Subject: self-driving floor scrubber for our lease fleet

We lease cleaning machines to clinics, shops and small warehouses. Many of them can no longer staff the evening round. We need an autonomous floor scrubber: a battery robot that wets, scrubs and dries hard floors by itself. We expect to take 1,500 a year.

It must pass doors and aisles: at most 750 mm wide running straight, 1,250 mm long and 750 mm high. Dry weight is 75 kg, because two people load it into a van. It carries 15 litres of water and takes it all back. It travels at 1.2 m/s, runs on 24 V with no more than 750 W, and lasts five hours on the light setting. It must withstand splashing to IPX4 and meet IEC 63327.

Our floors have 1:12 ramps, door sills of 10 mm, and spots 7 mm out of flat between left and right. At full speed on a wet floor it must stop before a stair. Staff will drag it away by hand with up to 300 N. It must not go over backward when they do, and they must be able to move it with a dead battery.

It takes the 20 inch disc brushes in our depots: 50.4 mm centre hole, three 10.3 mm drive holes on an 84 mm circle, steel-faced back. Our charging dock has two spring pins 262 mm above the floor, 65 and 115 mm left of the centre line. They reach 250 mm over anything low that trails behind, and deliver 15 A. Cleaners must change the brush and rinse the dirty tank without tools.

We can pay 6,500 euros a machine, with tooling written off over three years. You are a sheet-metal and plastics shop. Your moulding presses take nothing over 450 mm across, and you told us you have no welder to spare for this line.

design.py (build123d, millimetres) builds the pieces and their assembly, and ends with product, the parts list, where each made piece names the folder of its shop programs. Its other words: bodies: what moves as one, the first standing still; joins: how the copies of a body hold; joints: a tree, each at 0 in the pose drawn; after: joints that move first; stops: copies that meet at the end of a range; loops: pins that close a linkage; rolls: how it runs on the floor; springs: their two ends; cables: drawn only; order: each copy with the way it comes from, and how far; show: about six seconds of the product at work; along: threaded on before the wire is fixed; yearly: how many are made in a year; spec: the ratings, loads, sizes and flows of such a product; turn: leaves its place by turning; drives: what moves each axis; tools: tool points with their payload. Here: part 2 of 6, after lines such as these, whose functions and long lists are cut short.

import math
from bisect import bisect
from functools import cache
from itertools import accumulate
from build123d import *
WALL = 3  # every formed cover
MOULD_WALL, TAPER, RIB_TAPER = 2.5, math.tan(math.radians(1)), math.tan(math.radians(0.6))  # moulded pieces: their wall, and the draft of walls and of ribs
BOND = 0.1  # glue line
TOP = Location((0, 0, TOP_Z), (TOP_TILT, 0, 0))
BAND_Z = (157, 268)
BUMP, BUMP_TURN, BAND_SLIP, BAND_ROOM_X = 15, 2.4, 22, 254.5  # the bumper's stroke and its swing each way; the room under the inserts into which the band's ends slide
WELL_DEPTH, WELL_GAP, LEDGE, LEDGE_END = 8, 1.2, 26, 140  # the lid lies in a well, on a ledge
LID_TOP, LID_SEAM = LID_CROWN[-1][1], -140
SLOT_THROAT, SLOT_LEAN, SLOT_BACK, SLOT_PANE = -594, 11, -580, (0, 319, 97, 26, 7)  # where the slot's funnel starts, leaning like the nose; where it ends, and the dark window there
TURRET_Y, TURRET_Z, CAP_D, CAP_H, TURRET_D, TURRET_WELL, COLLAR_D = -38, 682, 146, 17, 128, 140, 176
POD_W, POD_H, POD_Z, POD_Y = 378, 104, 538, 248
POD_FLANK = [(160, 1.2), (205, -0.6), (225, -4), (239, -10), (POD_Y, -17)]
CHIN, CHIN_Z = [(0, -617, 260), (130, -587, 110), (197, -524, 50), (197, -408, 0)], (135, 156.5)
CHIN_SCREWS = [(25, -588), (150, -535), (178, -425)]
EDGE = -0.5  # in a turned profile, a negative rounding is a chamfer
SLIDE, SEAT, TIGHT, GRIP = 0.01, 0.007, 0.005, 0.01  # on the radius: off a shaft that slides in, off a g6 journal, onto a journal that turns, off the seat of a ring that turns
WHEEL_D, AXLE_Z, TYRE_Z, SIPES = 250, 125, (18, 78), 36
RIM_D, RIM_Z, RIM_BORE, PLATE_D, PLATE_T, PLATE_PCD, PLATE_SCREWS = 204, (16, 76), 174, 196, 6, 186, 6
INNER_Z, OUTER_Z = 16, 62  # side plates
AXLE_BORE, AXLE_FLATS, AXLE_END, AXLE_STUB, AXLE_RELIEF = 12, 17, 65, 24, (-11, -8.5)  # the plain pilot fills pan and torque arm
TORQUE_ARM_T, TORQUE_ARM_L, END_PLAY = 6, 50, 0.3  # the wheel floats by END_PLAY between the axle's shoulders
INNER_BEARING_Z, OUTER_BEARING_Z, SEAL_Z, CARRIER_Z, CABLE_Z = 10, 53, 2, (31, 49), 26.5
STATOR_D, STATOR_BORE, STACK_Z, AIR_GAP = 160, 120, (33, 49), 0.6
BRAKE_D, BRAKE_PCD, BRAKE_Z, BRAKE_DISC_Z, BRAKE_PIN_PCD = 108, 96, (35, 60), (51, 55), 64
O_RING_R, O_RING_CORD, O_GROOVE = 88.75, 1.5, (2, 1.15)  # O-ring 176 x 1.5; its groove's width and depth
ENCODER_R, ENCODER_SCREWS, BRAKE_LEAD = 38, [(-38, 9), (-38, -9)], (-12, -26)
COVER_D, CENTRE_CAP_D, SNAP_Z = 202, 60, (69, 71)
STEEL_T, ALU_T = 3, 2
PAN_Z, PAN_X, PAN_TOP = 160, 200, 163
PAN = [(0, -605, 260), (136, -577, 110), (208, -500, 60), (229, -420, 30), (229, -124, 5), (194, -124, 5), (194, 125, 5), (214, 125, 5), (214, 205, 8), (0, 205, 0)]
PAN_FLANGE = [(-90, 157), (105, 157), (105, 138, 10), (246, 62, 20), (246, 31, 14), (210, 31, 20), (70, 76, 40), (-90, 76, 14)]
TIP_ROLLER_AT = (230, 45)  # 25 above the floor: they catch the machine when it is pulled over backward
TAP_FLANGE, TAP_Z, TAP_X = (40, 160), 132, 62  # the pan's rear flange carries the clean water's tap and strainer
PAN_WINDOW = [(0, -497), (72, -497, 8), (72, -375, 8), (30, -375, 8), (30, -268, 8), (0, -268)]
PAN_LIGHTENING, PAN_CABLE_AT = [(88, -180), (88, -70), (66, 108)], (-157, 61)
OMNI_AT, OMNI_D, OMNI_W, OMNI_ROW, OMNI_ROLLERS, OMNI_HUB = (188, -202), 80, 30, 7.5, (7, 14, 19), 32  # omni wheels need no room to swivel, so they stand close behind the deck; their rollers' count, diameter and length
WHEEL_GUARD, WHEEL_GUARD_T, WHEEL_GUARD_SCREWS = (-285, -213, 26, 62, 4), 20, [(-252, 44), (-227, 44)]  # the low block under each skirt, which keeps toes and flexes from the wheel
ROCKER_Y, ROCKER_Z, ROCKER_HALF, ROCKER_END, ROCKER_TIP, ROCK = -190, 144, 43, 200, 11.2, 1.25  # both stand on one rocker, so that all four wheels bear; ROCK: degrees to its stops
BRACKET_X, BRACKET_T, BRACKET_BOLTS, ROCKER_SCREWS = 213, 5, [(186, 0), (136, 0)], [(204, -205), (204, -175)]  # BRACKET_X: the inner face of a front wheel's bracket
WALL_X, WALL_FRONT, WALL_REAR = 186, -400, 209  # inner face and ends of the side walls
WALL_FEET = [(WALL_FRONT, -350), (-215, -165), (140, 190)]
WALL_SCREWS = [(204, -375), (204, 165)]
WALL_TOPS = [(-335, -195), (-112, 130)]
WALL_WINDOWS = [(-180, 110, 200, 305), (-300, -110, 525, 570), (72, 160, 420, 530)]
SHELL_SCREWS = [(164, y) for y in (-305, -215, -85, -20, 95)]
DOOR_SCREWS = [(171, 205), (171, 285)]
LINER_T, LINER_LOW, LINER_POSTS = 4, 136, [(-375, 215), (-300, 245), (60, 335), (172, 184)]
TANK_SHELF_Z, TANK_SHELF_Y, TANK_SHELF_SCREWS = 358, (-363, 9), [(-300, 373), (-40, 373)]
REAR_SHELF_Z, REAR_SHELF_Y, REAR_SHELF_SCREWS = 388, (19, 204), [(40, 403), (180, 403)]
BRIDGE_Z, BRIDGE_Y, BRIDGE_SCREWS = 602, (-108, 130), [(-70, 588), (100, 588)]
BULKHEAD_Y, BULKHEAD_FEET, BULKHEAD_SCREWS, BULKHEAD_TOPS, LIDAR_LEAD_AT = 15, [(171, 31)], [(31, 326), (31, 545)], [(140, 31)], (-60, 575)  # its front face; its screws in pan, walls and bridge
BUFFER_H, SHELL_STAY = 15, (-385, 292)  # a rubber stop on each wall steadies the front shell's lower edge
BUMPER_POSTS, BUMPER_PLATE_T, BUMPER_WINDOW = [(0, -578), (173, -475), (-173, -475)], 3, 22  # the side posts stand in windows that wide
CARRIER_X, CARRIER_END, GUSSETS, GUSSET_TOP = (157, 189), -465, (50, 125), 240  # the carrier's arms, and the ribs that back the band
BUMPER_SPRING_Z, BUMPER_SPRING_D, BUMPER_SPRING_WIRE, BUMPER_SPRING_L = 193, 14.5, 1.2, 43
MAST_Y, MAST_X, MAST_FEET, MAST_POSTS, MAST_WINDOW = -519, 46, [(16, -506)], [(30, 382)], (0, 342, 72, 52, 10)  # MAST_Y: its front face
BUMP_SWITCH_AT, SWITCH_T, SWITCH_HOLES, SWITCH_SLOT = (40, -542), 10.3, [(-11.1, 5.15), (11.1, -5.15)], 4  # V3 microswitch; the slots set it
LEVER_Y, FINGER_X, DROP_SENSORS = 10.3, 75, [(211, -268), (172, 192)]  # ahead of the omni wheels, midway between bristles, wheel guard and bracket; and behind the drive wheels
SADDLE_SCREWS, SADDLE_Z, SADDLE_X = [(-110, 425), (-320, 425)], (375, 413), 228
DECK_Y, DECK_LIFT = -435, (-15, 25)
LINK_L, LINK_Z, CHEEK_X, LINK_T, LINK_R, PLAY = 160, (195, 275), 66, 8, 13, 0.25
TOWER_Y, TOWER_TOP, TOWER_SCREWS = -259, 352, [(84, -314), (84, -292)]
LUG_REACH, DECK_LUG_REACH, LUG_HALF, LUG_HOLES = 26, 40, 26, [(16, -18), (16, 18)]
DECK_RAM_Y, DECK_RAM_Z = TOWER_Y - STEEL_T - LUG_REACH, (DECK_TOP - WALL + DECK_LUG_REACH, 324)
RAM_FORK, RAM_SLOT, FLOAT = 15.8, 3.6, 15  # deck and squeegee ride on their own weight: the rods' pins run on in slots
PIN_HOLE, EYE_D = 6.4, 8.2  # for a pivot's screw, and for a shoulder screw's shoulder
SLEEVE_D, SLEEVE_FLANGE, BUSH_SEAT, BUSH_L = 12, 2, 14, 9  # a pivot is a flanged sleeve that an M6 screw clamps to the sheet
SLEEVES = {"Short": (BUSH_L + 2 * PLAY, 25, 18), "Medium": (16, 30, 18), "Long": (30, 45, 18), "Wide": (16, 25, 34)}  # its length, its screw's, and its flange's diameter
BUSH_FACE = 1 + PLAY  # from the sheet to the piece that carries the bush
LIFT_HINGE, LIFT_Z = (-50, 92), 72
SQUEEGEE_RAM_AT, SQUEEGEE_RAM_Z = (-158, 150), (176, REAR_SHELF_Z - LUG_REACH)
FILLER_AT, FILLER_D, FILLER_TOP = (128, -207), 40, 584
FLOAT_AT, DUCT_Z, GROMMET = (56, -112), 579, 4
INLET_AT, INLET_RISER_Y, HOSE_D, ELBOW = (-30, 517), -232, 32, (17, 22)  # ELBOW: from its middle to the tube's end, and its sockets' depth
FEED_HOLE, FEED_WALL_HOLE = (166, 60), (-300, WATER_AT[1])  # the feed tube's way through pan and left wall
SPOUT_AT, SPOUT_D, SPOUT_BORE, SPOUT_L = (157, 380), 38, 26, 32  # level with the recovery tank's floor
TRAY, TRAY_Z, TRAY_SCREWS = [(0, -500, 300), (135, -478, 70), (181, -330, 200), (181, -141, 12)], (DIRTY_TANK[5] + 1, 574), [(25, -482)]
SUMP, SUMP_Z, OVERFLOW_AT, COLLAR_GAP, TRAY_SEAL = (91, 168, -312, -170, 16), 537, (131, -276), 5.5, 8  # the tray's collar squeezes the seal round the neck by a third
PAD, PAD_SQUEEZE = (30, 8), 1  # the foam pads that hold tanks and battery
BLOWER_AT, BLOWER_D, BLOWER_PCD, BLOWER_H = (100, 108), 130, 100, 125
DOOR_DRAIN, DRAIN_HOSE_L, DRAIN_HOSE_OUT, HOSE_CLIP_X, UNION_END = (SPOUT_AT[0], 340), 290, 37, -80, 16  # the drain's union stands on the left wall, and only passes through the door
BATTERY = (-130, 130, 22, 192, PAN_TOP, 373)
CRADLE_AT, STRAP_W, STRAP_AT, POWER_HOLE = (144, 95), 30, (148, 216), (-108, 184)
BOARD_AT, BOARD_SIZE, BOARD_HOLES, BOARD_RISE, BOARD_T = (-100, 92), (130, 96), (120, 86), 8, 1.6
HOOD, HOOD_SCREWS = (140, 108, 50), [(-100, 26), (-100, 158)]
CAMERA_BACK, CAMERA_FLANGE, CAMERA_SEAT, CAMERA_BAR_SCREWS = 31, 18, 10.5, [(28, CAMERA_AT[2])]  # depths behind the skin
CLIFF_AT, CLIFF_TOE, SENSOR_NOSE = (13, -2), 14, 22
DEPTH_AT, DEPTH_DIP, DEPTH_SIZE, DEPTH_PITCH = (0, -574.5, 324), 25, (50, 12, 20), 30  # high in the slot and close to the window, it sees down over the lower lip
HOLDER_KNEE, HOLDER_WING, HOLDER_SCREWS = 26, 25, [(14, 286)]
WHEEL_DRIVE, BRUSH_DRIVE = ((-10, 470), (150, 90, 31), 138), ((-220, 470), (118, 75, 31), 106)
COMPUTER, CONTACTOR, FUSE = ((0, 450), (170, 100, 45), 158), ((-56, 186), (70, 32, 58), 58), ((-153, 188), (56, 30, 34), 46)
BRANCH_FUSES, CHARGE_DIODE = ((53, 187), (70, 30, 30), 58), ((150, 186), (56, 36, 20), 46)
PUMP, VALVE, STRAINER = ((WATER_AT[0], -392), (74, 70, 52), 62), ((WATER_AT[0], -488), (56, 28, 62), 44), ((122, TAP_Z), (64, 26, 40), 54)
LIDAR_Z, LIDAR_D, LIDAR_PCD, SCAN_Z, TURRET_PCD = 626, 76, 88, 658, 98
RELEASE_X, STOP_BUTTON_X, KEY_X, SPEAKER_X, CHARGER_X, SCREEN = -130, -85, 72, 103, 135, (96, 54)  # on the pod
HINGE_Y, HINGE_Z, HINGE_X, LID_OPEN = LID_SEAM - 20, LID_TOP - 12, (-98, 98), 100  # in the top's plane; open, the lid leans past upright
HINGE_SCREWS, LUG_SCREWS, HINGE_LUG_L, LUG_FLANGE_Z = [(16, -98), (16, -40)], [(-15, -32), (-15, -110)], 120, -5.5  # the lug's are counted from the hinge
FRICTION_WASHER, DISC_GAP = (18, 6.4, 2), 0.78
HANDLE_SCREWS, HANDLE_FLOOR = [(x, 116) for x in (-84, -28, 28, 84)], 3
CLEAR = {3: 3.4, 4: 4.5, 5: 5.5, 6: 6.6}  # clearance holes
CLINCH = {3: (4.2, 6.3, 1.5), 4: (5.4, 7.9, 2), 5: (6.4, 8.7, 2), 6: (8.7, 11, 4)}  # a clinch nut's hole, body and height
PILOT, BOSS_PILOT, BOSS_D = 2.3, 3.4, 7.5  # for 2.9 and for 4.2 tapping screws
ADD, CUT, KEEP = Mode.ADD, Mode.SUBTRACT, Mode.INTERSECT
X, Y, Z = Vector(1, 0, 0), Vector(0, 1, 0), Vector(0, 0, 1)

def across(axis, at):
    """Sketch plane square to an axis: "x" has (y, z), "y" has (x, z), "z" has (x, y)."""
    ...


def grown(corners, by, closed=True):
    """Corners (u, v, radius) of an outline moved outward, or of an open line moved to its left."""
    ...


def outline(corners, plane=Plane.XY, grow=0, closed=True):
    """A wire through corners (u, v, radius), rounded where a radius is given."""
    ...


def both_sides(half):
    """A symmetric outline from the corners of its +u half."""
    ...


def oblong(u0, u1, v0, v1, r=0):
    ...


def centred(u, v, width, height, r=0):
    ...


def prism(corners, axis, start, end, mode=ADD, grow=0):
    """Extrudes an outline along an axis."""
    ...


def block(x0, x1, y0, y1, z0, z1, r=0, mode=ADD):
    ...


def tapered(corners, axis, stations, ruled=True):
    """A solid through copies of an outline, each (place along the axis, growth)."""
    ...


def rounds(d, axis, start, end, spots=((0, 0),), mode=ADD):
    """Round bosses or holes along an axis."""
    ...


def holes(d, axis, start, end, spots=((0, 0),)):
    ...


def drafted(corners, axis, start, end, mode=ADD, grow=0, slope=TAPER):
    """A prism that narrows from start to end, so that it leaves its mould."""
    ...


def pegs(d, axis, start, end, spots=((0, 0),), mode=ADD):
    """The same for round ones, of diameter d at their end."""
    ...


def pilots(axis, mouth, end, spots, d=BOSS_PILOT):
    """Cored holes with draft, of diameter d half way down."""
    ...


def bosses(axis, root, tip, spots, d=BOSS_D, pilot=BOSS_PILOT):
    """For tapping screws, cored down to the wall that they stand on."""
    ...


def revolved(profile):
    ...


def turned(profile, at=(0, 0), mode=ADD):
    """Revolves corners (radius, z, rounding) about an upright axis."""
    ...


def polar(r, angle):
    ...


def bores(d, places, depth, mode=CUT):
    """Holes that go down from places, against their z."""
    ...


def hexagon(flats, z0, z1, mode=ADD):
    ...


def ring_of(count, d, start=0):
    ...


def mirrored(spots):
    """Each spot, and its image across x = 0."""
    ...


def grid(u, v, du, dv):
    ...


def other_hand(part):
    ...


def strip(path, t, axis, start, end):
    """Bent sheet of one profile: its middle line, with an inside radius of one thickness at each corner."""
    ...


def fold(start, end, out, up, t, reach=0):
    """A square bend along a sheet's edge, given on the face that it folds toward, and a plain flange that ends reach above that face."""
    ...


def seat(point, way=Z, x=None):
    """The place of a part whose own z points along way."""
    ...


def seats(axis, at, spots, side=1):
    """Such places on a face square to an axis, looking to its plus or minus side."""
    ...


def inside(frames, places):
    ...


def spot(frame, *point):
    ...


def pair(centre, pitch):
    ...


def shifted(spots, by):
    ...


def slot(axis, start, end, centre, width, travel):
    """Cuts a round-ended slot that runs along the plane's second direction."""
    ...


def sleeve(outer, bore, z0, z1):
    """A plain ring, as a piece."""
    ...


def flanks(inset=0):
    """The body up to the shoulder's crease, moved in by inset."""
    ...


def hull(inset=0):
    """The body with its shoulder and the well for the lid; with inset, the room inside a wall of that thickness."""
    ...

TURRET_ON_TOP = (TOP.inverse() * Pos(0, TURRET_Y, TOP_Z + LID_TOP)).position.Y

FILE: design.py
def make_sensor_window():
    with BuildPart() as window:
        prism(centred(*SLOT_PANE), "y", SLOT_BACK, SLOT_BACK + 2, grow=3)
    return window.part


def pod_solid(inset=0):
    shape = centred(0, POD_Z, POD_W, POD_H, 36)
    return tapered(shape, "y", [(y, grow) for grow, y, _ in grown([(grow, y) for y, grow in POD_FLANK], inset, closed=False)][:-1] + [(POD_Y - inset, POD_FLANK[-1][1] - inset / 3)], ruled=False)


def make_control_pod():
    with BuildPart() as pod:
        add(pod_solid())
        add([pod_solid(WALL), hull(-0.22)], mode=CUT)
        holes(22.3, "y", 230, 260, [(x, POD_Z) for x in (RELEASE_X, STOP_BUTTON_X, KEY_X, CHARGER_X)])  # 22 mm panel devices
        prism(centred(0, POD_Z, *SCREEN, 2), "y", 230, 260, CUT)
        holes(3, "y", 230, 260, shifted(ring_of(6, 14) + [(0, 0)], (SPEAKER_X, POD_Z)))
    return pod.part


def make_chin():
    """The dark valance under the pan; it runs round to the guards, and stands behind the band so that a bump never reaches it."""
    (low, top), shape, screws_ = CHIN_Z, both_sides(CHIN), mirrored(CHIN_SCREWS)
    room = both_sides([*CHIN[:-1], (CHIN[-1][0], -300, 0)])
    with BuildPart() as chin:
        drafted(shape, "z", top, low)
        fillet(chin.edges().group_by(Axis.Z)[0], 1.2)
        drafted(room, "z", low, top - MOULD_WALL, CUT, -MOULD_WALL, RIB_TAPER)
        prism(room, "z", low, top, CUT, grow=-16)
        rounds(20, "z", top - MOULD_WALL, top, screws_)
        pegs(BOSS_D, "z", top, PAN_Z, screws_)
        pegs(BOSS_D, "z", top, PAN_Z - 13, screws_)
        pilots("z", PAN_Z, PAN_Z - 13, screws_)
    return chin.part


BUMPER_TOP, BUMPER_SPRING_Y = PAN_TOP + SLEEVES["Medium"][0] - 0.2, MAST_Y - BUMPER_SPRING_L


def carrier_plan():
    (inner, outer), tip, back = CARRIER_X, BUMP_SWITCH_AT[1] + LEVER_Y + 3.5, BUMPER_SPRING_Y
    finger = [(FINGER_X + 6, back + 2, 4), (FINGER_X + 6, tip, 1), (FINGER_X - 6, tip, 1), (FINGER_X - 6, back, 4)]
    return both_sides([(outer, -700), (outer, CARRIER_END, 8), (inner, CARRIER_END, 8), (inner, -527, 20), *finger])


def make_bumper_carrier():
    """Bonded inside the band. Only the front sleeve guides it, so it can't jam: at a bump on a corner or flank it swings about the far side's post.
    Its fingers hold the switches' levers in, and leave them at a bump.."""
    sole, low, touch, seat_, side = PAN_TOP + 0.2, BUMPER_TOP - BUMPER_PLATE_T, BUMP_SWITCH_AT[1] + LEVER_Y, BUMPER_SPRING_Y, CARRIER_X[1] - 0.3
    guide, *windows = shifted(BUMPER_POSTS, (0, -BUMP / 2))
    nose = lambda x, z: min(hit.Y for hit, _ in flanks(WALL).find_intersection_points(Axis((x, 0, z), Y)))
    rib = lambda x, z, t, deep: outline(oblong(x - t / 2, x + t / 2, nose(x, z) - 9, nose(x, z) + deep), across("z", z))
    with BuildPart() as carrier:
        drafted(oblong(-side, side, -700, -500), "z", low, BAND_Z[0])
        add(flanks(2 * WALL), mode=CUT)
        prism(carrier_plan(), "z", low, BUMPER_TOP)
        add([Solid.make_loft([rib(x, BUMPER_TOP, 2.8, 26), rib(x, GUSSET_TOP, 1.5, 7)], True) for (x,) in mirrored((x,) for x in GUSSETS)])
        for hand in (1, -1):
            drafted(oblong(*sorted((hand * (side - 3), hand * (side - 0.3))), -700, windows[0][1]), "z", low, sole + 2, slope=RIB_TAPER)  # under the arms
        add(flanks(WALL + 2 * BOND), mode=KEEP)
        for x in (FINGER_X, -FINGER_X):
            drafted(oblong(x - 5, x + 5, touch - 0.1, touch + 3), "z", low, PAN_TOP + 2, slope=RIB_TAPER)
            drafted(oblong(x - 1.2, x + 1.2, touch - 50, touch + 3), "z", BUMPER_TOP, BUMPER_TOP + 6)
        prism([(seat_ - 3.4, BUMPER_TOP), (seat_, BUMPER_TOP), (seat_, BUMPER_SPRING_Z + 9), (seat_ - 3, BUMPER_SPRING_Z + 9)], "x", -12, 12)
        for x in (13, -13):
            add(Solid.make_loft([outline(oblong(x - t, x + t, seat_ - deep, seat_), across("z", z)) for z, t, deep in ((BUMPER_TOP, 1.4, 30), (BUMPER_SPRING_Z + 9, 1.1, 3))], True))
        pegs(BUMPER_SPRING_D - 3.2, "y", seat_, seat_ + 10, [(0, BUMPER_SPRING_Z)])
        pegs(BUMPER_SPRING_D - 8, "y", seat_ + 10, seat_, [(0, BUMPER_SPRING_Z)], CUT)
        # The windows' ends stop it both ways, and the spring squares it on both posts
        for opening in (centred(*guide, SLEEVE_D + 0.5, SLEEVE_D + BUMP + 1.5, SLEEVE_D / 2), *(centred(*at, BUMPER_WINDOW, SLEEVE_D + BUMP, 5) for at in windows)):
            drafted(opening, "z", low, sole, grow=3.4, slope=RIB_TAPER)
            drafted(opening, "z", sole, BUMPER_TOP, CUT, RIB_TAPER * (BUMPER_TOP - sole), RIB_TAPER)
    return carrier.part


def make_bumper_spring():
    return sleeve(BUMPER_SPRING_D, BUMPER_SPRING_D - 2 * BUMPER_SPRING_WIRE, 0, BUMPER_SPRING_L)


# ---- turret, about its own axis
POSTS, POST_W, POST_GROOVE = [25, 155, 205, 335], 11, (666, 670, 0.8)  # degrees
DAM_H = 20  # the dam inside the window stands higher than the well's rim all round, so that splash spills outward
TURRET_DECK = Pos(0, -TURRET_Y, 0) * TOP * Pos(0, TURRET_ON_TOP, LID_TOP + BOND)  # where its collar lies


def turret_cup(wall=0):
    """The well and the three wells for its screws, with a wall of that thickness."""
    r = TURRET_WELL / 2 + wall
    with BuildPart() as cup:
        turned([(0, LIDAR_Z - wall), (r - 0.4, LIDAR_Z - wall, 1 + wall), (r + 0.3, LIDAR_Z + 40), (0, LIDAR_Z + 40)])
        pegs(10.5 + 2 * wall, "z", LIDAR_Z, BRIDGE_Z + MOULD_WALL - wall, ring_of(3, TURRET_PCD, 90))
    return cup.part


def make_turret_base():
    """A cup that stands on the bridge; its collar holds the top panel down, and its posts carry the cap."""
    r, top, (neck, barb, deep) = TURRET_D / 2, TURRET_Z - MOULD_WALL, POST_GROOVE
    rise = (top - LIDAR_Z) * RIB_TAPER
    ring = revolved([(r - 3.5, LIDAR_Z), (r + rise, LIDAR_Z), (r + 0.1, neck), (r - deep, neck), (r - deep, barb), (r, barb), (r, barb + 1), (r - 1.2, top), (r - 3.5 + rise, top)])
    post = ring & tapered(centred(r, 0, 20, POST_W), "z", [(LIDAR_Z, rise / 2), (top, -rise / 2)])
    with BuildPart() as base:
        add(turret_cup(MOULD_WALL))
        split(bisect_by=Plane(TURRET_DECK).offset(1), keep=Keep.BOTTOM)
        add(revolved([(r, 0), (COLLAR_D / 2, 0), (COLLAR_D / 2, 1.2), (TURRET_WELL / 2 + 3, 2.6), (r, 2.6)]).moved(TURRET_DECK))
        add(turret_cup(), mode=CUT)
        turned([(r - 9, LIDAR_Z), (r - 7.2, LIDAR_Z), (r - 7.4, LIDAR_Z + DAM_H), (r - 8.8, LIDAR_Z + DAM_H)])  # locates the window, and dams the water
        add([post.rotate(Axis.Z, angle) for angle in POSTS])
        pegs(5.5, "z", LIDAR_Z, LIDAR_Z - 8, ring_of(3, LIDAR_PCD, 30))
        for d, spots in ((30, [(0, 0)]), (CLEAR[5], ring_of(3, TURRET_PCD, 90)), (PILOT, ring_of(3, LIDAR_PCD, 30))):
            holes(d, "z", BRIDGE_Z, LIDAR_Z, spots)
    return base.part


def make_lidar_window():
    return sleeve(120, 114, LIDAR_Z, TURRET_Z - MOULD_WALL - 0.5)


def make_turret_cap():
    """The bead in its inner ring snaps over the posts."""
    r, ring, under, roof, (neck, barb, _) = CAP_D / 2, TURRET_D / 2 + 0.2, TURRET_Z - CAP_H, TURRET_Z - MOULD_WALL, POST_GROOVE
    with BuildPart() as cap:
        turned([(0, TURRET_Z), (r - 8, TURRET_Z, 40), (r - 0.6, TURRET_Z - 1.5, 3.5), (r, under), (r - MOULD_WALL, under), (r - 3, roof - 1.2, 1), (ring + 2, roof), (ring + 1.7, neck), (ring + 0.4, neck),
                (ring - 0.7, barb - 1.2), (ring - 0.7, barb - 0.1), (ring + 0.1, barb - 0.1), (ring, roof), (0, roof)])
    return cap.part


# ---- lid hinges
HINGE = spot(TOP, 0, HINGE_Y, HINGE_Z)
LID_STOP_Y, LID_STOP_Z = HINGE.Y - 14, (577, 595)  # the face of the bracket's tab


LUG_FACE = -FRICTION_WASHER[2] - ALU_T


def make_hinge_lug():
    """An angle, screwed under the lid; about the hinge's axis. Its horn stops the open lid."""
    top, edge, opened = LID_TOP - WALL - 1.5 - HINGE_Z, LUG_FLANGE_Z + ALU_T, (TOP * Pos(0, HINGE_Y, HINGE_Z) * Rot(-LID_OPEN, 0, 0)).inverse()
    heel, toe = (spot(opened, 0, LID_STOP_Y, z) for z in (LID_STOP_Z[1] + 3, LID_STOP_Z[0] + 3))
    with BuildPart() as lug:
        prism([(-HINGE_LUG_L, top, 3), (-HINGE_LUG_L, edge), (-17, edge), (-9, -12, 6), (heel.Y, heel.Z), (toe.Y, toe.Z), (toe.Y, toe.Z + 9, 4), (17, top, 10)], "x", LUG_FACE, LUG_FACE + ALU_T)
        fold((LUG_FACE, -HINGE_LUG_L, edge), (LUG_FACE, -22, edge), -Z, -X, ALU_T, 19)
        holes(PIN_HOLE, "x", LUG_FACE, 0)
        holes(CLEAR[4], "z", LUG_FLANGE_Z - ALU_T, LUG_FLANGE_Z, LUG_SCREWS)
    return lug.part


def make_hinge_bracket():
    """A swan neck on the bridge, with a tab for the lug's horn."""
    front, rear, foot, (low, high), stem = BRIDGE_Y[0], HINGE_SCREWS[1][1] + 8, BRIDGE_Z + 2 * ALU_T, LID_STOP_Z, LID_STOP_Y + ALU_T
    with BuildPart() as bracket:
        prism([(front - 3, low, 10), (front - 3, foot, 2), (rear, foot), (rear, foot + 16, 5), (front - 21, foot + 16, 8), (front - 21, high - 1, 3), (HINGE.Y + 4, high - 1, 3), (HINGE.Y + 4, HINGE.Z - 12, 8),
               (HINGE.Y + 7, HINGE.Z - 5, 5), (HINGE.Y + 7, HINGE.Z + 7, 7), (HINGE.Y - 7, HINGE.Z + 7, 7), (stem, HINGE.Z - 12, 20), (stem, low)], "x", 0, ALU_T)
        fold((ALU_T, front + 2, foot), (ALU_T, rear, foot), -Z, X, ALU_T, 22)
        fold((0, stem, low), (0, stem, high), -Y, -X, ALU_T, 12)
        holes(PIN_HOLE, "x", 0, ALU_T, [(HINGE.Y, HINGE.Z)])
        holes(CLEAR[4], "z", BRIDGE_Z, foot, HINGE_SCREWS)
    return bracket.part


# ================================================================ the frame
def two_screws(unit):
    return pair(unit[0], unit[2])


SWITCH_SCREWS = mirrored(shifted(SWITCH_HOLES, BUMP_SWITCH_AT))
PAN_NUTS = {  # the clinch nuts under the pan
    6: mirrored(WALL_SCREWS + TOWER_SCREWS + [CRADLE_AT]) + BUMPER_POSTS,
    4: two_screws(PUMP) + two_screws(VALVE),
}
PAN_CABLE_HOLE, PAN_REAR = centred(*PAN_CABLE_AT, 36, 26, 12), PAN[-1][1]
TAP_Y, STRAINER_PORTS = PAN_REAR + 2 * STEEL_T, pair(STRAINER[0], 22)


def axle_hole():
    """For the axle's pilot, between its flats."""
    return Solid.make_cylinder(10.1, 500, Plane((0, 0, -250))) & Solid.make_box(AXLE_FLATS + 0.2, 30, 500, Plane((-AXLE_FLATS / 2 - 0.1, -15, -250)))


def make_base_pan():
    edge = PAN_X - 2 * STEEL_T
    with BuildPart() as pan:
        prism(both_sides(PAN), "z", PAN_Z, PAN_TOP)
        for side in (1, -1):
            fold((side * edge, PAN_FLANGE[0][0], PAN_Z), (side * edge, PAN_FLANGE[1][0], PAN_Z), X * side, -Z, STEEL_T)
            prism(PAN_FLANGE, "x", side * (PAN_X - STEEL_T), side * PAN_X)
        fold((TAP_FLANGE[0], PAN_REAR, PAN_Z), (TAP_FLANGE[1], PAN_REAR, PAN_Z), Y, -Z, STEEL_T, PAN_Z - TAP_Z + 17)
        add(axle_hole().moved(seat((0, 0, AXLE_Z), X, Y)), mode=CUT)
        holes(PIN_HOLE, "x", -PAN_X, PAN_X, [LIFT_HINGE, TIP_ROLLER_AT, (TORQUE_ARM_L, AXLE_Z)])
        for window in (both_sides(PAN_WINDOW), centred(*SQUEEGEE_RAM_AT, 44, 52, 8), PAN_CABLE_HOLE, *(centred(*at, 90, 80, 20) for at in mirrored(PAN_LIGHTENING))):
            prism(window, "z", PAN_Z, PAN_TOP, CUT)
        for d, spots in (*((CLINCH[d][0], spots) for d, spots in PAN_NUTS.items()), (CLEAR[6], mirrored(ROCKER_SCREWS)), (CLEAR[5], mirrored(MAST_FEET + BULKHEAD_FEET)), (CLEAR[4], mirrored(CHIN_SCREWS)), (12, mirrored(DROP_SENSORS)), (25, [FEED_HOLE]), (HOSE_D + 4, [OVERFLOW_AT])):
            holes(d, "z", PAN_Z, PAN_TOP, spots)
        for d, spots in ((20.5, [(TAP_X, TAP_Z)]), (15, STRAINER_PORTS), (CLINCH[4][0], two_screws(STRAINER))):
            holes(d, "y", PAN_REAR + STEEL_T, TAP_Y, spots)
        for at in SWITCH_SCREWS:
            slot("z", PAN_Z, PAN_TOP, at, CLEAR[3], SWITCH_SLOT)
    return pan.part


def make_rocker_channel():
    """Under the pan, on the side walls' screws; the rocker's two pivots stand on its legs."""
    edge, under, (end, y) = ROCKER_HALF - BUSH_FACE - 2 * STEEL_T, PAN_Z - STEEL_T, (ROCKER_SCREWS[0][0] + 11, ROCKER_Y)
    reach = ROCKER_SCREWS[0][0] - 14
    with BuildPart() as channel:
        prism(centred(0, y, 2 * end, 2 * edge, 5), "z", under, PAN_Z)
        for side in (1, -1):
            fold((-reach, y + side * edge, under), (reach, y + side * edge, under), Y * side, -Z, STEEL_T, under - ROCKER_Z + 12)
            prism(centred(side * 95, y, 110, 40, 19), "z", under, PAN_Z, CUT)
        holes(PIN_HOLE, "y", y - ROCKER_HALF, y + ROCKER_HALF, [(0, ROCKER_Z)])
        holes(CLINCH[6][0], "z", under, PAN_Z, mirrored(ROCKER_SCREWS))
    return channel.part


CHEEK_BOLTS, BRACKET_HALF = mirrored(BRACKET_BOLTS), ROCKER_HALF + LINK_T
OMNI_AXLE = (OMNI_AT[1], OMNI_D / 2)


def make_rocker_cheek():
    """About its pivot."""
    with BuildPart() as cheek:
        prism(both_sides([(40, -14, 200), (ROCKER_END, -10, 5), (ROCKER_END, 10, 5), (40, 14, 200)]), "z", 0, LINK_T)
        holes(BUSH_SEAT, "z", 0, LINK_T)
        holes(6, "z", 0, LINK_T, CHEEK_BOLTS)
    return cheek.part

@cache
def make_left_wheel_bracket():
    """Its flanges clasp the rocker's cheeks, and meet the pan at the end of the rocker's travel."""
    front, rear, top, low = ROCKER_Y - BRACKET_HALF + BRACKET_T, ROCKER_Y + BRACKET_HALF - BRACKET_T, ROCKER_Z + ROCKER_TIP, ROCKER_Z - 32
    root, tip, toe, sole = BRACKET_X - BRACKET_T, BRACKET_BOLTS[-1][0] - 12, WHEEL_GUARD_SCREWS[0][0] - 11, WHEEL_GUARD[2] + 1
    with BuildPart() as bracket:
        prism([(front, top), (front, low), (toe, WHEEL_GUARD[3], 12), (toe, sole, 6), (OMNI_AT[1] + 12, sole, 15), (rear, low), (rear, top)], "x", BRACKET_X, BRACKET_X + BRACKET_T)
        prism(centred(ROCKER_Y, top, 2 * ROCKER_HALF - 8, 12, 3), "x", BRACKET_X, BRACKET_X + BRACKET_T, CUT)  # clears the channel's end
        for y, side in ((front, -1), (rear, 1)):
            fold((BRACKET_X, y, low), (BRACKET_X, y, top), Y * side, -X, BRACKET_T)
            prism([(root, top), (tip, top, 6), (tip, ROCKER_Z - 10, 6), (root - 42, ROCKER_Z - 12, 20), (root - 22, low, 10), (root, low)], "y", *sorted((y + side * BRACKET_T, y + side * 2 * BRACKET_T)))
        holes(CLEAR[6], "y", front - 2 * BRACKET_T, rear + 2 * BRACKET_T, shifted(BRACKET_BOLTS, (0, ROCKER_Z)))
        for d, spots in ((10.2, [OMNI_AXLE]), (CLEAR[5], WHEEL_GUARD_SCREWS)):
            holes(d, "x", BRACKET_X, BRACKET_X + BRACKET_T, spots)
    return bracket.part


def make_right_wheel_bracket():
    return other_hand(make_left_wheel_bracket())


@cache
def make_left_wheel_guard():
    face = BRACKET_X + BRACKET_T
    with BuildPart() as guard:
        drafted(oblong(*WHEEL_GUARD), "x", face, face + WHEEL_GUARD_T)
        fillet(guard.edges().group_by(Axis.X)[-1], 2)
        drafted(oblong(*WHEEL_GUARD), "x", face, face + WHEEL_GUARD_T - MOULD_WALL, CUT, -MOULD_WALL)
        bosses("x", face + WHEEL_GUARD_T - MOULD_WALL, face, WHEEL_GUARD_SCREWS)
    return guard.part


def make_right_wheel_guard():
    return other_hand(make_left_wheel_guard())


def sleeve_profile(kind):
    r, (length, _, flange), bore = SLEEVE_D / 2 - 0.02, SLEEVES[kind], 3.1
    return [(bore, 0), (r, 0, -0.3), (r, length), (flange / 2, length), (flange / 2, length + SLEEVE_FLANGE, EDGE), (bore, length + SLEEVE_FLANGE)]


def pivot_sleeve(kind):
    with BuildPart() as pivot:
        turned(sleeve_profile(kind))
    return pivot.part


def make_short_sleeve():
    return pivot_sleeve("Short")


def make_medium_sleeve():
    return pivot_sleeve("Medium")


def make_long_sleeve():
    return pivot_sleeve("Long")


def make_wide_sleeve():
    return pivot_sleeve("Wide")


OMNI_SLEEVE, OMNI_FACE = (10.1, 16), OMNI_AT[0] - BRACKET_X  # its bore and outside, and where it bears on the bracket; its z runs inward


def make_omni_sleeve():
    bore, outer = (d / 2 for d in OMNI_SLEEVE)
    with BuildPart() as spacer:
        turned([(bore, OMNI_FACE), (outer + 3, OMNI_FACE), (outer + 3, -OMNI_W / 2 - 0.1), (outer, -OMNI_W / 2 - 0.1), (outer, OMNI_FACE + OMNI_HUB - 2), (outer + 3, OMNI_FACE + OMNI_HUB - 2), (outer + 3, OMNI_FACE + OMNI_HUB), (bore, OMNI_FACE + OMNI_HUB)])
    return spacer.part


def make_omni_wheel():
    """Two rows of barrel rollers let it run sideways."""
    (count, d, length), r, half, bore = OMNI_ROLLERS, OMNI_D / 2, OMNI_W / 2, OMNI_SLEEVE[1] / 2 + 0.05
    pitch_r, end, recess = r - d / 2, math.sqrt(r**2 - (length / 2) ** 2), OMNI_FACE + OMNI_HUB - 2.1
    tread = [Edge.make_three_point_arc((length / 2, end), (0, r), (-length / 2, end)), *Wire.make_polygon([(-length / 2, end), (-length / 2, pitch_r), (length / 2, pitch_r), (length / 2, end)], close=False).edges()]
    roller = Solid.revolve(Face(Wire(tread)), 360, Axis((0, pitch_r, 0), X))
    with BuildPart() as wheel:
        turned([(bore, -half), (pitch_r + 3, -half, 2), (pitch_r + 3, half, 2), (14, half), (14, recess), (bore, recess)])
        add([roller.rotate(Axis.Z, 180 * k / count).moved(Pos(0, 0, OMNI_ROW * (-1) ** k)) for k in range(2 * count)])
    return wheel.part


LEDGE_Z = -WELL_DEPTH - WALL  # the underside of the shells' ledge, in the top's plane
RIGHT_WALL_NUTS = two_screws(WHEEL_DRIVE) + two_screws(BRUSH_DRIVE) + SADDLE_SCREWS


def side_wall(d, spots):
    outer, low = WALL_X + ALU_T, PAN_TOP + 2 * ALU_T
    top = lambda y: spot(TOP, WALL_X, y, LEDGE_Z - 2 * ALU_T)
    first, last = top(WALL_TOPS[0][0]), top(WALL_TOPS[-1][1])
    with BuildPart() as wall:
        prism([(WALL_FRONT, low), (WALL_REAR, low), (WALL_REAR, 390, 10), (190, 430, 20), (174, 560, 30), (last.Y, last.Z), (first.Y, first.Z), (WALL_FRONT, 300, 40)], "x", WALL_X, outer)
        for y0, y1 in WALL_FEET:
            fold((outer, y0, low), (outer, y1, low), -Z, X, ALU_T, 26)
        for y0, y1 in WALL_TOPS:
            fold(top(y0), top(y1), Plane(TOP).z_dir, -X, ALU_T, 32)
        for _, z in DOOR_SCREWS:
            fold((WALL_X, WALL_REAR, z - 15), (WALL_X, WALL_REAR, z + 15), Y, -X, ALU_T, 26)
        for window in WALL_WINDOWS:
            prism(oblong(*window, 15), "x", WALL_X, outer, CUT)
        holes(CLEAR[6], "z", PAN_TOP, low, WALL_SCREWS + ROCKER_SCREWS)
        holes(CLEAR[5], "x", WALL_X, outer, [SHELL_STAY] + LINER_POSTS + TANK_SHELF_SCREWS + REAR_SHELF_SCREWS + BRIDGE_SCREWS + BULKHEAD_SCREWS)
        holes(CLINCH[5][0], "y", WALL_REAR, WALL_REAR + 2 * ALU_T, DOOR_SCREWS)
        bores(CLINCH[5][0], inside([TOP], seats("z", LEDGE_Z, SHELL_SCREWS)), ALU_T)
        holes(d, "x", WALL_X, outer, spots)
    return wall.part


def make_left_wall():
    """With a flange for the drain's union, clear of the battery's way."""
    z = DOOR_DRAIN[1]
    with BuildPart() as wall:
        add(side_wall(25, [FEED_WALL_HOLE]))
        fold((WALL_X, WALL_REAR, z - 30), (WALL_X, WALL_REAR, z + 25), Y, -X, ALU_T, WALL_X - BATTERY[1] - 2)
        holes(40.5, "y", WALL_REAR, WALL_REAR + 2 * ALU_T, [DOOR_DRAIN])
    return wall.part


def make_right_wall():
    return other_hand(side_wall(CLINCH[4][0], RIGHT_WALL_NUTS))


def shelf(span, face, up, screws):
    """A channel between the walls: its flanges turn up or down from a face, and take clinch nuts."""
    edge = WALL_X - 2 * ALU_T
    block(-edge, edge, *span, *sorted((face, face - up.Z * ALU_T)))
    for side in (1, -1):
        fold((side * edge, span[0], face), (side * edge, span[1], face), X * side, up, ALU_T, 24)
    holes(CLINCH[5][0], "x", -WALL_X, WALL_X, screws)


def make_tank_shelf():
    face, (front, rear) = TANK_SHELF_Z + ALU_T, TANK_SHELF_Y
    with BuildPart() as tray_:
        shelf(TANK_SHELF_Y, face, Z, TANK_SHELF_SCREWS)
        fold((-90, front, face), (90, front, face), -Y, Z, ALU_T, COMPUTER[0][1] - face + 40)
        fold((-170, rear, face), (125, rear, face), Y, Z, ALU_T, 20)
        holes(CLINCH[4][0], "y", front - 2 * ALU_T, front, two_screws(COMPUTER))
        holes(CLEAR[5], "y", front - 2 * ALU_T, front, mirrored(MAST_POSTS))
        holes(HOSE_D + 4, "z", TANK_SHELF_Z, face, [OVERFLOW_AT])
        holes(FILLER_D + 20, "z", TANK_SHELF_Z, face, [FILLER_AT])
    return tray_.part


SQUEEGEE_LUG = seat((*SQUEEGEE_RAM_AT, REAR_SHELF_Z), -Z, X)
SQUEEGEE_LUG_SCREWS = shifted(LUG_HOLES, SQUEEGEE_RAM_AT)
BLOWER_FEET = shifted(ring_of(3, BLOWER_PCD, 30), BLOWER_AT)
REAR_SHELF_NUTS = HOOD_SCREWS + two_screws(CONTACTOR) + two_screws(FUSE) + two_screws(BRANCH_FUSES) + two_screws(CHARGE_DIODE)


def make_rear_shelf():
    face = REAR_SHELF_Z + ALU_T
    with BuildPart() as tray_:
        shelf(REAR_SHELF_Y, face, Z, REAR_SHELF_SCREWS)
        for d, spots in ((CLINCH[3][0], grid(*BOARD_AT, *BOARD_HOLES)), (CLINCH[4][0], REAR_SHELF_NUTS), (CLINCH[5][0], SQUEEGEE_LUG_SCREWS), (CLEAR[4], BLOWER_FEET), (25, [POWER_HOLE])):
            holes(d, "z", REAR_SHELF_Z, face, spots)
        block(SPOUT_AT[0] - 24, SPOUT_AT[0] + 23, 0, 112, REAR_SHELF_Z, face, 12, CUT)  # for the drain hose
    return tray_.part


TURRET_SCREWS = shifted(ring_of(3, TURRET_PCD, 90), (0, TURRET_Y))
HINGE_FEET = [s for x in HINGE_X for s in shifted(HINGE_SCREWS, (x, 0))]


def make_bridge():
    face = BRIDGE_Z - ALU_T
    with BuildPart() as bridge:
        shelf(BRIDGE_Y, face, -Z, BRIDGE_SCREWS)
        fold((-170, BRIDGE_Y[1], face), (170, BRIDGE_Y[1], face), Y, -Z, ALU_T, 24)  # stiffens it under the handle
        for d, spots in ((CLINCH[5][0], TURRET_SCREWS + HANDLE_SCREWS), (CLINCH[4][0], HINGE_FEET), (CLEAR[5], mirrored(BULKHEAD_TOPS)), (60, [(0, TURRET_Y)])):
            holes(d, "z", face, BRIDGE_Z, spots)
    return bridge.part


def make_bulkhead():
    """It braces the frame sideways from pan to bridge, backs both tanks, and parts them from the electrics."""
    back, edge, low, high = BULKHEAD_Y + ALU_T, WALL_X - 2 * ALU_T, PAN_TOP + 2 * ALU_T, BRIDGE_Z - 3 * ALU_T
    reach, top_x = BULKHEAD_FEET[0][1] + 10 - back, BULKHEAD_TOPS[0][0]
    duct_x = FLOAT_AT[0] + (BULKHEAD_Y - FLOAT_AT[1]) * math.tan(math.radians(-DUCT_TURN))
    with BuildPart() as bulkhead:
        prism(both_sides([(edge, low), (edge, high - 28, 5), (top_x + 26, high, 5)]), "y", BULKHEAD_Y, back)
        for side in (1, -1):
            fold((side * (BATTERY[1] + 7), back, low), (side * (edge - 2), back, low), -Z, Y, ALU_T, reach)
            fold((side * (top_x - 20), back, high), (side * (top_x + 20), back, high), Z, Y, ALU_T, reach)
            for _, z in BULKHEAD_SCREWS:
                fold((side * edge, back, z - 16), (side * edge, back, z + 16), X * side, Y, ALU_T, reach)
        holes(CLINCH[5][0], "z", PAN_TOP, PAN_TOP + ALU_T, mirrored(BULKHEAD_FEET))
        holes(CLINCH[5][0], "z", high + ALU_T, high + 2 * ALU_T, mirrored(BULKHEAD_TOPS))
        holes(CLINCH[5][0], "x", -WALL_X, WALL_X, BULKHEAD_SCREWS)
        for d, at in ((HOSE_D + 24, INLET_AT), (25, LIDAR_LEAD_AT)):
            holes(d, "y", BULKHEAD_Y, back, [at])
        for notch in (centred(SPOUT_AT[0] + 20, SPOUT_AT[1], 96, 56, 27), centred(duct_x, DUCT_Z + 20, 50, 90, 24)):  # for the drain and the blower's hose
            prism(notch, "y", BULKHEAD_Y, back, CUT)
    return bulkhead.part


PAD_GAP = PAD[1] - PAD_SQUEEZE
CRADLE_TOP, STRAP_Y = BATTERY[5] + PAD_GAP, BATTERY[3] + PAD_GAP


def make_foam_pad():
    """Drawn free."""
    with BuildPart() as pad:
        prism(centred(0, 0, PAD[0], PAD[0], 3), "z", 0, PAD[1])
    return pad.part


def make_battery_cradle():
    """A hoop that the battery slides into from behind: its arms stop it in front, and take the strap's screws."""
    inner, front, rear, (z0, z1) = BATTERY[1] + 2, BATTERY[2] + ALU_T, STRAP_Y - 2 * ALU_T, (STRAP_AT[1] - 20, STRAP_AT[1] + 20)
    leg, foot, low, top = inner + ALU_T / 2, CRADLE_AT[0] + 9, PAN_TOP + ALU_T / 2, CRADLE_TOP + ALU_T / 2
    with BuildPart() as cradle:
        strip([(-foot, low), (-leg, low), (-leg, top), (leg, top), (leg, low), (foot, low)], ALU_T, "y", CRADLE_AT[1] - STRAP_W / 2, CRADLE_AT[1] + STRAP_W / 2)
        for side in (1, -1):
            prism(oblong(front, rear, z0, z1), "x", side * inner, side * (inner + ALU_T))
            fold((side * inner, front, z0), (side * inner, front, z1), -Y, -X * side, ALU_T, 40)
            fold((side * (inner + ALU_T), rear, z0), (side * (inner + ALU_T), rear, z1), Y, X * side, ALU_T, 23)
        holes(CLEAR[6], "z", PAN_TOP, PAN_TOP + ALU_T, mirrored([CRADLE_AT]))
        holes(CLINCH[5][0], "y", STRAP_Y - ALU_T, STRAP_Y, mirrored([STRAP_AT]))
    return cradle.part


def make_battery_strap():
    with BuildPart() as strap:
        prism(centred(0, STRAP_AT[1], 2 * STRAP_AT[0] + 18, STRAP_W, 5), "y", STRAP_Y, STRAP_Y + STEEL_T)
        holes(CLEAR[5], "y", STRAP_Y, STRAP_Y + STEEL_T, mirrored([STRAP_AT]))
    return strap.part


MAST_BACK, MAST_NUTS = MAST_Y + ALU_T, mirrored(HOLDER_SCREWS + CAMERA_BAR_SCREWS)
MAST_TOP, MAST_POST_L = TRAY_Z[0] - 0.2, TANK_SHELF_Y[0] - 2 * ALU_T - MAST_BACK


def make_sensor_mast():
    """A channel on the pan, tied to the tank shelf by two posts: all of the front's sensors stand on it, clear of the shell."""
    edge, low, high = MAST_X - 2 * ALU_T, PAN_TOP + 2 * ALU_T, MAST_TOP - 2 * ALU_T
    with BuildPart() as mast:
        prism(oblong(-edge, edge, low, high), "y", MAST_Y, MAST_BACK)
        for side in (1, -1):
            fold((side * edge, MAST_BACK, low + 4), (side * edge, MAST_BACK, high - 4), X * side, Y, ALU_T, 22)
        fold((4 - edge, MAST_BACK, low), (edge - 4, MAST_BACK, low), -Z, Y, ALU_T, 20)
        fold((4 - edge, MAST_BACK, high), (edge - 4, MAST_BACK, high), Z, Y, ALU_T, TRAY_SCREWS[0][1] + 9 - MAST_BACK)
        prism(centred(*MAST_WINDOW), "y", MAST_Y, MAST_BACK, CUT)
        for d, spots in ((CLINCH[4][0], MAST_NUTS), (CLEAR[5], mirrored(MAST_POSTS)), (PIN_HOLE, [(0, BUMPER_SPRING_Z)])):
            holes(d, "y", MAST_Y, MAST_BACK, spots)
        holes(CLINCH[5][0], "z", PAN_TOP, PAN_TOP + ALU_T, mirrored(MAST_FEET))
        holes(CLINCH[4][0], "z", MAST_TOP - ALU_T, MAST_TOP, mirrored(TRAY_SCREWS))
    return mast.part


DEPTH_EYE, DEPTH_SCREWS = Pos(DEPTH_AT) * Rot(90 + DEPTH_DIP, 0, 0), pair((0, 0), DEPTH_PITCH)
HOLDER_FACE = DEPTH_EYE * Pos(0, 0, -DEPTH_SIZE[2] - ALU_T / 2)
CLIFF_EYES = [HOLDER_FACE * Pos(side * HOLDER_KNEE, 0) * Rot(0, side * CLIFF_TOE, 0) * Pos(side * CLIFF_AT[0], CLIFF_AT[1], -ALU_T / 2) * Rot(180, 0, 0) for side in (1, -1)]


def make_sensor_holder():
    """It aims the depth camera and, on its wings, the two forward drop sensors through the low slot."""
    tip, mast, half = shifted([polar(HOLDER_WING, 90 + CLIFF_TOE)], (HOLDER_KNEE, 0))[0], MAST_Y - ALU_T / 2, HOLDER_KNEE - 4
    neck, knee = (spot(HOLDER_FACE, 0, y, 0) for y in (-10, -34))
    with BuildPart() as face:
        strip([(-tip[0], tip[1]), (-HOLDER_KNEE, 0), (HOLDER_KNEE, 0), tip], ALU_T, "y", CLIFF_AT[1] - 12, CLIFF_AT[1] + 12)
        holes(CLEAR[3], "z", -ALU_T, ALU_T, DEPTH_SCREWS)
    with BuildPart() as holder:
        add(face.part.moved(HOLDER_FACE))
        strip([(neck.Y, neck.Z), (knee.Y, knee.Z), (mast, knee.Z), (mast, HOLDER_SCREWS[0][1] - 8)], ALU_T, "x", -half, half)
        bores(12.3, CLIFF_EYES, ALU_T)
        holes(CLEAR[4], "y", MAST_Y - ALU_T, MAST_Y, mirrored(HOLDER_SCREWS))
    return holder.part


LINK_Y = DECK_Y + LINK_L
TOWER_LUG = seat((0, TOWER_Y - STEEL_T, DECK_RAM_Z[1]), -Y, X)


def make_link_tower():
    face, edge, low, high, toe = TOWER_Y - STEEL_T, CHEEK_X - 2 * STEEL_T, PAN_TOP + 2 * STEEL_T, TOWER_TOP - 12, TOWER_SCREWS[0][1] - 13
    with BuildPart() as tower:
        prism(both_sides([(edge, low), (edge, TOWER_TOP, 8)]), "y", face, TOWER_Y)
        for side in (1, -1):
            fold((side * edge, face, low), (side * edge, face, high), X * side, -Y, STEEL_T)
            prism([(face - STEEL_T, low), (toe, low), (toe, low + 30, 15), (LINK_Y - 14, LINK_Z[1] + 15, 20), (face - 12, high, 5), (face - STEEL_T, high)], "x", side * (CHEEK_X - STEEL_T), side * CHEEK_X)
            fold((side * CHEEK_X, toe, low), (side * CHEEK_X, face - 9, low), -Z, X * side, STEEL_T, 27)
        holes(PIN_HOLE, "x", -CHEEK_X, CHEEK_X, [(LINK_Y, z) for z in LINK_Z])
        holes(CLEAR[6], "z", PAN_TOP, low, mirrored(TOWER_SCREWS))
        bores(CLINCH[5][0], inside([TOWER_LUG], seats("z", 0, LUG_HOLES)), STEEL_T)
    return tower.part


def actuator_lug(reach, travel=0):
    """An angle that takes an actuator's fork."""
    face = STEEL_T / 2
    with BuildPart() as lug:
        prism([(-LUG_HALF, 2 * STEEL_T), (LUG_HALF, 2 * STEEL_T), (9, reach + 10, 8), (-9, reach + 10, 8)], "x", -face, face)
        fold((face, -LUG_HALF, 2 * STEEL_T), (face, LUG_HALF, 2 * STEEL_T), -Z, X, STEEL_T, 23)
        holes(EYE_D, "x", -face, face, [(0, reach)])
        if travel:
            slot("x", -face, face, (0, reach - travel / 2), EYE_D, travel)
        holes(CLEAR[5], "z", 0, STEEL_T, LUG_HOLES)
    return lug.part


def make_actuator_lug():
    return actuator_lug(LUG_REACH)


def make_slotted_lug():
    return actuator_lug(DECK_LUG_REACH, FLOAT)


def ram_fork(way, deep):
    """An actuator's forked eye about the x axis; its stem runs along way * z."""
    prism([(-8, way * (deep + 7)), (-8, -way * 8, 8), (8, -way * 8, 8), (8, way * (deep + 7))], "x", -RAM_FORK / 2, RAM_FORK / 2)
    block(-RAM_SLOT / 2, RAM_SLOT / 2, -9, 9, *sorted((-way * 9, way * deep)), mode=CUT)
    holes(8.05, "x", -9, 9)


def make_actuator_case():
    with BuildPart() as case:
        ram_fork(-1, 20)
        block(-19, 19, -18, 53, -55, -27, 16)
        rounds(30, "z", -120, -55)
        turned([(0, -55), (17, -55), (17, -116, 3), (0, -116)], (0, 35))
        holes(18.1, "z", -120, -32)
    return case.part


def make_actuator_rod():
    with BuildPart() as rod:
        ram_fork(1, FLOAT + 11)
        rounds(18, "z", FLOAT + 18, 120)
    return rod.part


def make_cable_saddle():
    """It holds the harness on the right wall; about its screw, with z away from the wall."""
    (low, high), out, half = (z - SADDLE_SCREWS[0][1] for z in SADDLE_Z), SADDLE_X - WALL_X - ALU_T, HOOD_T / 2
    with BuildPart() as saddle:
        strip([(8, half), (high, half), (high, out), (low, out), (low, out - 24)], HOOD_T, "x", -8, 8)
        holes(CLEAR[4], "z", 0, HOOD_T)
    return saddle.part


# ================================================================ drive wheels: hub motors
CLIP_W = 1.3  # groove for a 1.2 circlip
AXLE = [  # both bearings' inner rings stand still and slide on; their outer rings turn and are pressed
    (AXLE_BORE / 2, -AXLE_STUB, EDGE), (10, -AXLE_STUB, -1), (10, AXLE_RELIEF[0]), (8.9, AXLE_RELIEF[0]), (8.9, AXLE_RELIEF[1]), (10, AXLE_RELIEF[1]), (10, 0), (12.5 - SEAT, 0, EDGE), (12.5 - SEAT, INNER_BEARING_Z + 12),
    (15.5, INNER_BEARING_Z + 12), (15.5, CARRIER_Z[0]), (11 - 2 * SLIDE, CARRIER_Z[0]), (11 - 2 * SLIDE, CARRIER_Z[1]), (10.5, CARRIER_Z[1]), (10.5, CARRIER_Z[1] + CLIP_W), (11 - 2 * SLIDE, CARRIER_Z[1] + CLIP_W),
    (11 - 2 * SLIDE, OUTER_BEARING_Z - END_PLAY), (10 - SEAT, OUTER_BEARING_Z - END_PLAY), (10 - SEAT, AXLE_END, EDGE), (0, AXLE_END), (0, CABLE_Z + 4), (AXLE_BORE / 2, CABLE_Z + 4),
]
RIM = [
    (PLATE_D / 2, RIM_Z[0], EDGE), (RIM_D / 2, RIM_Z[0], EDGE), (RIM_D / 2, RIM_Z[1], EDGE), (PLATE_D / 2, RIM_Z[1], -1), (PLATE_D / 2, SNAP_Z[1]), (PLATE_D / 2 + 0.8, SNAP_Z[1]), (PLATE_D / 2 + 0.8, SNAP_Z[0]),
    (PLATE_D / 2, SNAP_Z[0]), (PLATE_D / 2, OUTER_Z), (RIM_BORE / 2, OUTER_Z, EDGE), (RIM_BORE / 2, STACK_Z[0] - 2), (RIM_BORE / 2 - 2, STACK_Z[0] - 2), (RIM_BORE / 2 - 2, INNER_Z + PLATE_T), (PLATE_D / 2, INNER_Z + PLATE_T),
]
PLATE_R, CARRIER_HUB, RIM_TAP = PLATE_D / 2 - 0.03, 20, 12
INNER_PLATE = [
    (20, SEAL_Z - 0.5, EDGE), (28, SEAL_Z - 0.5, -1), (28, INNER_Z), (PLATE_R, INNER_Z, EDGE), (PLATE_R, INNER_Z + PLATE_T, EDGE), (23.5 - GRIP, INNER_Z + PLATE_T, EDGE), (23.5 - GRIP, INNER_BEARING_Z), (20, INNER_BEARING_Z),
]
OUTER_PLATE = [
    (21 - GRIP, OUTER_BEARING_Z, EDGE), (25, OUTER_BEARING_Z, EDGE), (25, OUTER_Z), (PLATE_R, OUTER_Z, EDGE), (PLATE_R, OUTER_Z + PLATE_T, EDGE), (0, OUTER_Z + PLATE_T), (0, AXLE_END + 1), (18, AXLE_END + 1), (18, AXLE_END), (21 - GRIP, AXLE_END),
]
STATOR_CARRIER = [
    (11, CARRIER_Z[0], EDGE), (STATOR_BORE / 2 + 2, CARRIER_Z[0]), (STATOR_BORE / 2 + 2, STACK_Z[0]), (STATOR_BORE / 2 - 0.03, STACK_Z[0]), (STATOR_BORE / 2 - 0.03, STACK_Z[1], EDGE),
    (BRAKE_D / 2 + 0.5, STACK_Z[1]), (BRAKE_D / 2 + 0.5, BRAKE_Z[0]), (CARRIER_HUB, BRAKE_Z[0]), (CARRIER_HUB, CARRIER_Z[1]), (11, CARRIER_Z[1], EDGE),
]
PLATE_HOLES, BRAKE_HOLES, BRAKE_PINS = ring_of(PLATE_SCREWS, PLATE_PCD), ring_of(3, BRAKE_PCD), ring_of(3, BRAKE_PIN_PCD)
KEY_W, KEY_L, KEY_SEAT, KEY_WAY = 6, 14, 3.5, 2.8  # DIN 6885 A 6 x 6 x 14
AXLE_KEY_Z, AXLE_KEY_L = sum(CARRIER_Z) / 2, 16  # the carrier is keyed, and bonded with retaining compound
O_GROOVES = [(INNER_Z + PLATE_T - O_GROOVE[1], INNER_Z + PLATE_T), (OUTER_Z, OUTER_Z + O_GROOVE[1])]


def key_seat(r, z, length=KEY_L):
    prism(centred(0, z, KEY_W, length, KEY_W / 2), "x", r - KEY_SEAT, r + 1, CUT)


def key_way(r, z0, z1):
    block(0, r + KEY_WAY, -KEY_W / 2 - 0.01, KEY_W / 2 + 0.01, z0, z1, mode=CUT)


def make_axle():
    with BuildPart() as axle:
        turned(AXLE)
        for side in (1, -1):
            block(*sorted((side * AXLE_FLATS / 2, side * 12)), -12, 12, -AXLE_STUB, 0, mode=CUT)
        key_seat(11, AXLE_KEY_Z, AXLE_KEY_L)
        holes(8, "x", -16, 16, [(0, CABLE_Z)])  # the phases leave on one side, the thin leads on the other
    return axle.part


def make_torque_arm():
    """Screwed inside the pan's flange, whose hole it repeats: with it the flats bear over 9 mm."""
    with BuildPart() as arm:
        prism([(-19, -21, 17), (TORQUE_ARM_L + 10, -10, 9), (TORQUE_ARM_L + 10, 10, 9), (-19, 21, 17)], "z", -STEEL_T - TORQUE_ARM_T, -STEEL_T)
        add(axle_hole(), mode=CUT)
        holes(PIN_HOLE, "z", -STEEL_T - TORQUE_ARM_T, 0, [(TORQUE_ARM_L, 0)])
    return arm.part


WHEEL_LEAD_D = 9.5


def make_axle_gland():
    """It seals the wheel's lead in the axle; drawn free."""
    r, end = AXLE_BORE / 2 + 0.35, -AXLE_STUB
    with BuildPart() as gland:
        turned([(WHEEL_LEAD_D / 2, end - 4), (8, end - 4, 1), (8, end), (r, end), (r, end + 10, EDGE), (WHEEL_LEAD_D / 2, end + 10)])
    return gland.part


def o_groove(span):
    turned(oblong(O_RING_R - O_GROOVE[0] / 2, O_RING_R + O_GROOVE[0] / 2, *span), mode=CUT)


def make_o_ring():
    with BuildPart() as ring:
        Torus(O_RING_R, O_RING_CORD / 2)
    return ring.part


def make_rim():
    with BuildPart() as rim:
        turned(RIM)
        for face, way in ((INNER_Z + PLATE_T, 1), (OUTER_Z, -1)):
            holes(4, "z", face, face + way * RIM_TAP, PLATE_HOLES)
            holes(3.3, "z", face, face + way * (RIM_TAP + 2), PLATE_HOLES)
    return rim.part


def make_inner_plate():
    with BuildPart() as plate:
        turned(INNER_PLATE)
        o_groove(O_GROOVES[0])
        holes(CLEAR[4], "z", INNER_Z, INNER_Z + PLATE_T, PLATE_HOLES)
    return plate.part


def make_outer_plate():
    with BuildPart() as plate:
        turned(OUTER_PLATE)
        o_groove(O_GROOVES[1])
        holes(CLEAR[4], "z", OUTER_Z, OUTER_Z + PLATE_T, PLATE_HOLES)
        holes(8, "z", OUTER_Z, OUTER_Z + PLATE_T, BRAKE_PINS)
    return plate.part


def make_stator_carrier():
    with BuildPart() as carrier:
        turned(STATOR_CARRIER)
        key_way(11, *CARRIER_Z)
        for d, spots in ((CLEAR[4], BRAKE_HOLES), (3, ENCODER_SCREWS), (8, [BRAKE_LEAD])):
            holes(d, "z", CARRIER_Z[0], BRAKE_Z[0], spots)
    return carrier.part


def make_motor_stator():
    """27 wound teeth."""
    with BuildPart() as stator:
        turned(oblong(STATOR_BORE / 2, STATOR_D / 2, *STACK_Z))
        with PolarLocations(STATOR_D / 2, 27):
            Box(24, 3, 200, mode=CUT)
        with Locations((0, 0, sum(STACK_Z) / 2)), PolarLocations(STATOR_D / 2 - 8.5, 27, 180 / 27):
            Box(11, 12, STACK_Z[1] - STACK_Z[0] + 9)
    return stator.part


def make_magnet_ring():
    return sleeve(RIM_BORE - 0.1, STATOR_D + 2 * AIR_GAP, STACK_Z[0] - 2, STACK_Z[1] + 2)


def make_brake_body():
    r = BRAKE_D / 2
    with BuildPart() as brake:
        turned([(23, BRAKE_Z[0]), (r, BRAKE_Z[0], EDGE), (r, BRAKE_Z[1], EDGE), (37, BRAKE_Z[1]), (37, BRAKE_DISC_Z[1] + 0.15), (45, BRAKE_DISC_Z[1] + 0.15), (45, BRAKE_DISC_Z[0] - 0.15), (37, BRAKE_DISC_Z[0] - 0.15), (37, BRAKE_DISC_Z[0] - 3), (23, BRAKE_DISC_Z[0] - 3)])
        holes(4, "z", BRAKE_Z[0], BRAKE_Z[0] + 9, BRAKE_HOLES)
    return brake.part


def make_brake_disc():
    """The brake's pocket centres it within 0.25."""
    low, top = BRAKE_DISC_Z
    with BuildPart() as disc:
        turned(oblong(26, 44.75, low, top))
        for at in BRAKE_PINS:
            turned([(0, low), (3.1, low), (3.1, top - 0.8), (3.9, top), (0, top)], at, CUT)
    return disc.part


def make_brake_screw():
    """DIN 561 M8 x 16. Three of them couple wheel and brake disc; with them out, the wheel turns freely without any power."""
    with BuildPart() as screw:
        turned([(0, -16), (3, -16, EDGE), (3, -12), (4, -12, EDGE), (4, 0), (0, 0)])
        hexagon(10, 0, 6)
    return screw.part


def make_encoder_ring():
    return sleeve(2 * ENCODER_R + 6, 2 * ENCODER_R - 6, INNER_Z + PLATE_T, INNER_Z + PLATE_T + 2)

def make_encoder_head():
    with BuildPart() as head:
        prism(centred(-ENCODER_R, 0, 11, 26, 2), "z", CARRIER_Z[0] - 3, CARRIER_Z[0])
        prism(centred(-ENCODER_R, 0, 9, 10, 1), "z", INNER_Z + PLATE_T + 2.8, CARRIER_Z[0] - 3)
        holes(CLEAR[3], "z", CARRIER_Z[0] - 3, CARRIER_Z[0], ENCODER_SCREWS)
    return head.part


TYRE_MIDDLE = sum(TYRE_Z) / 2
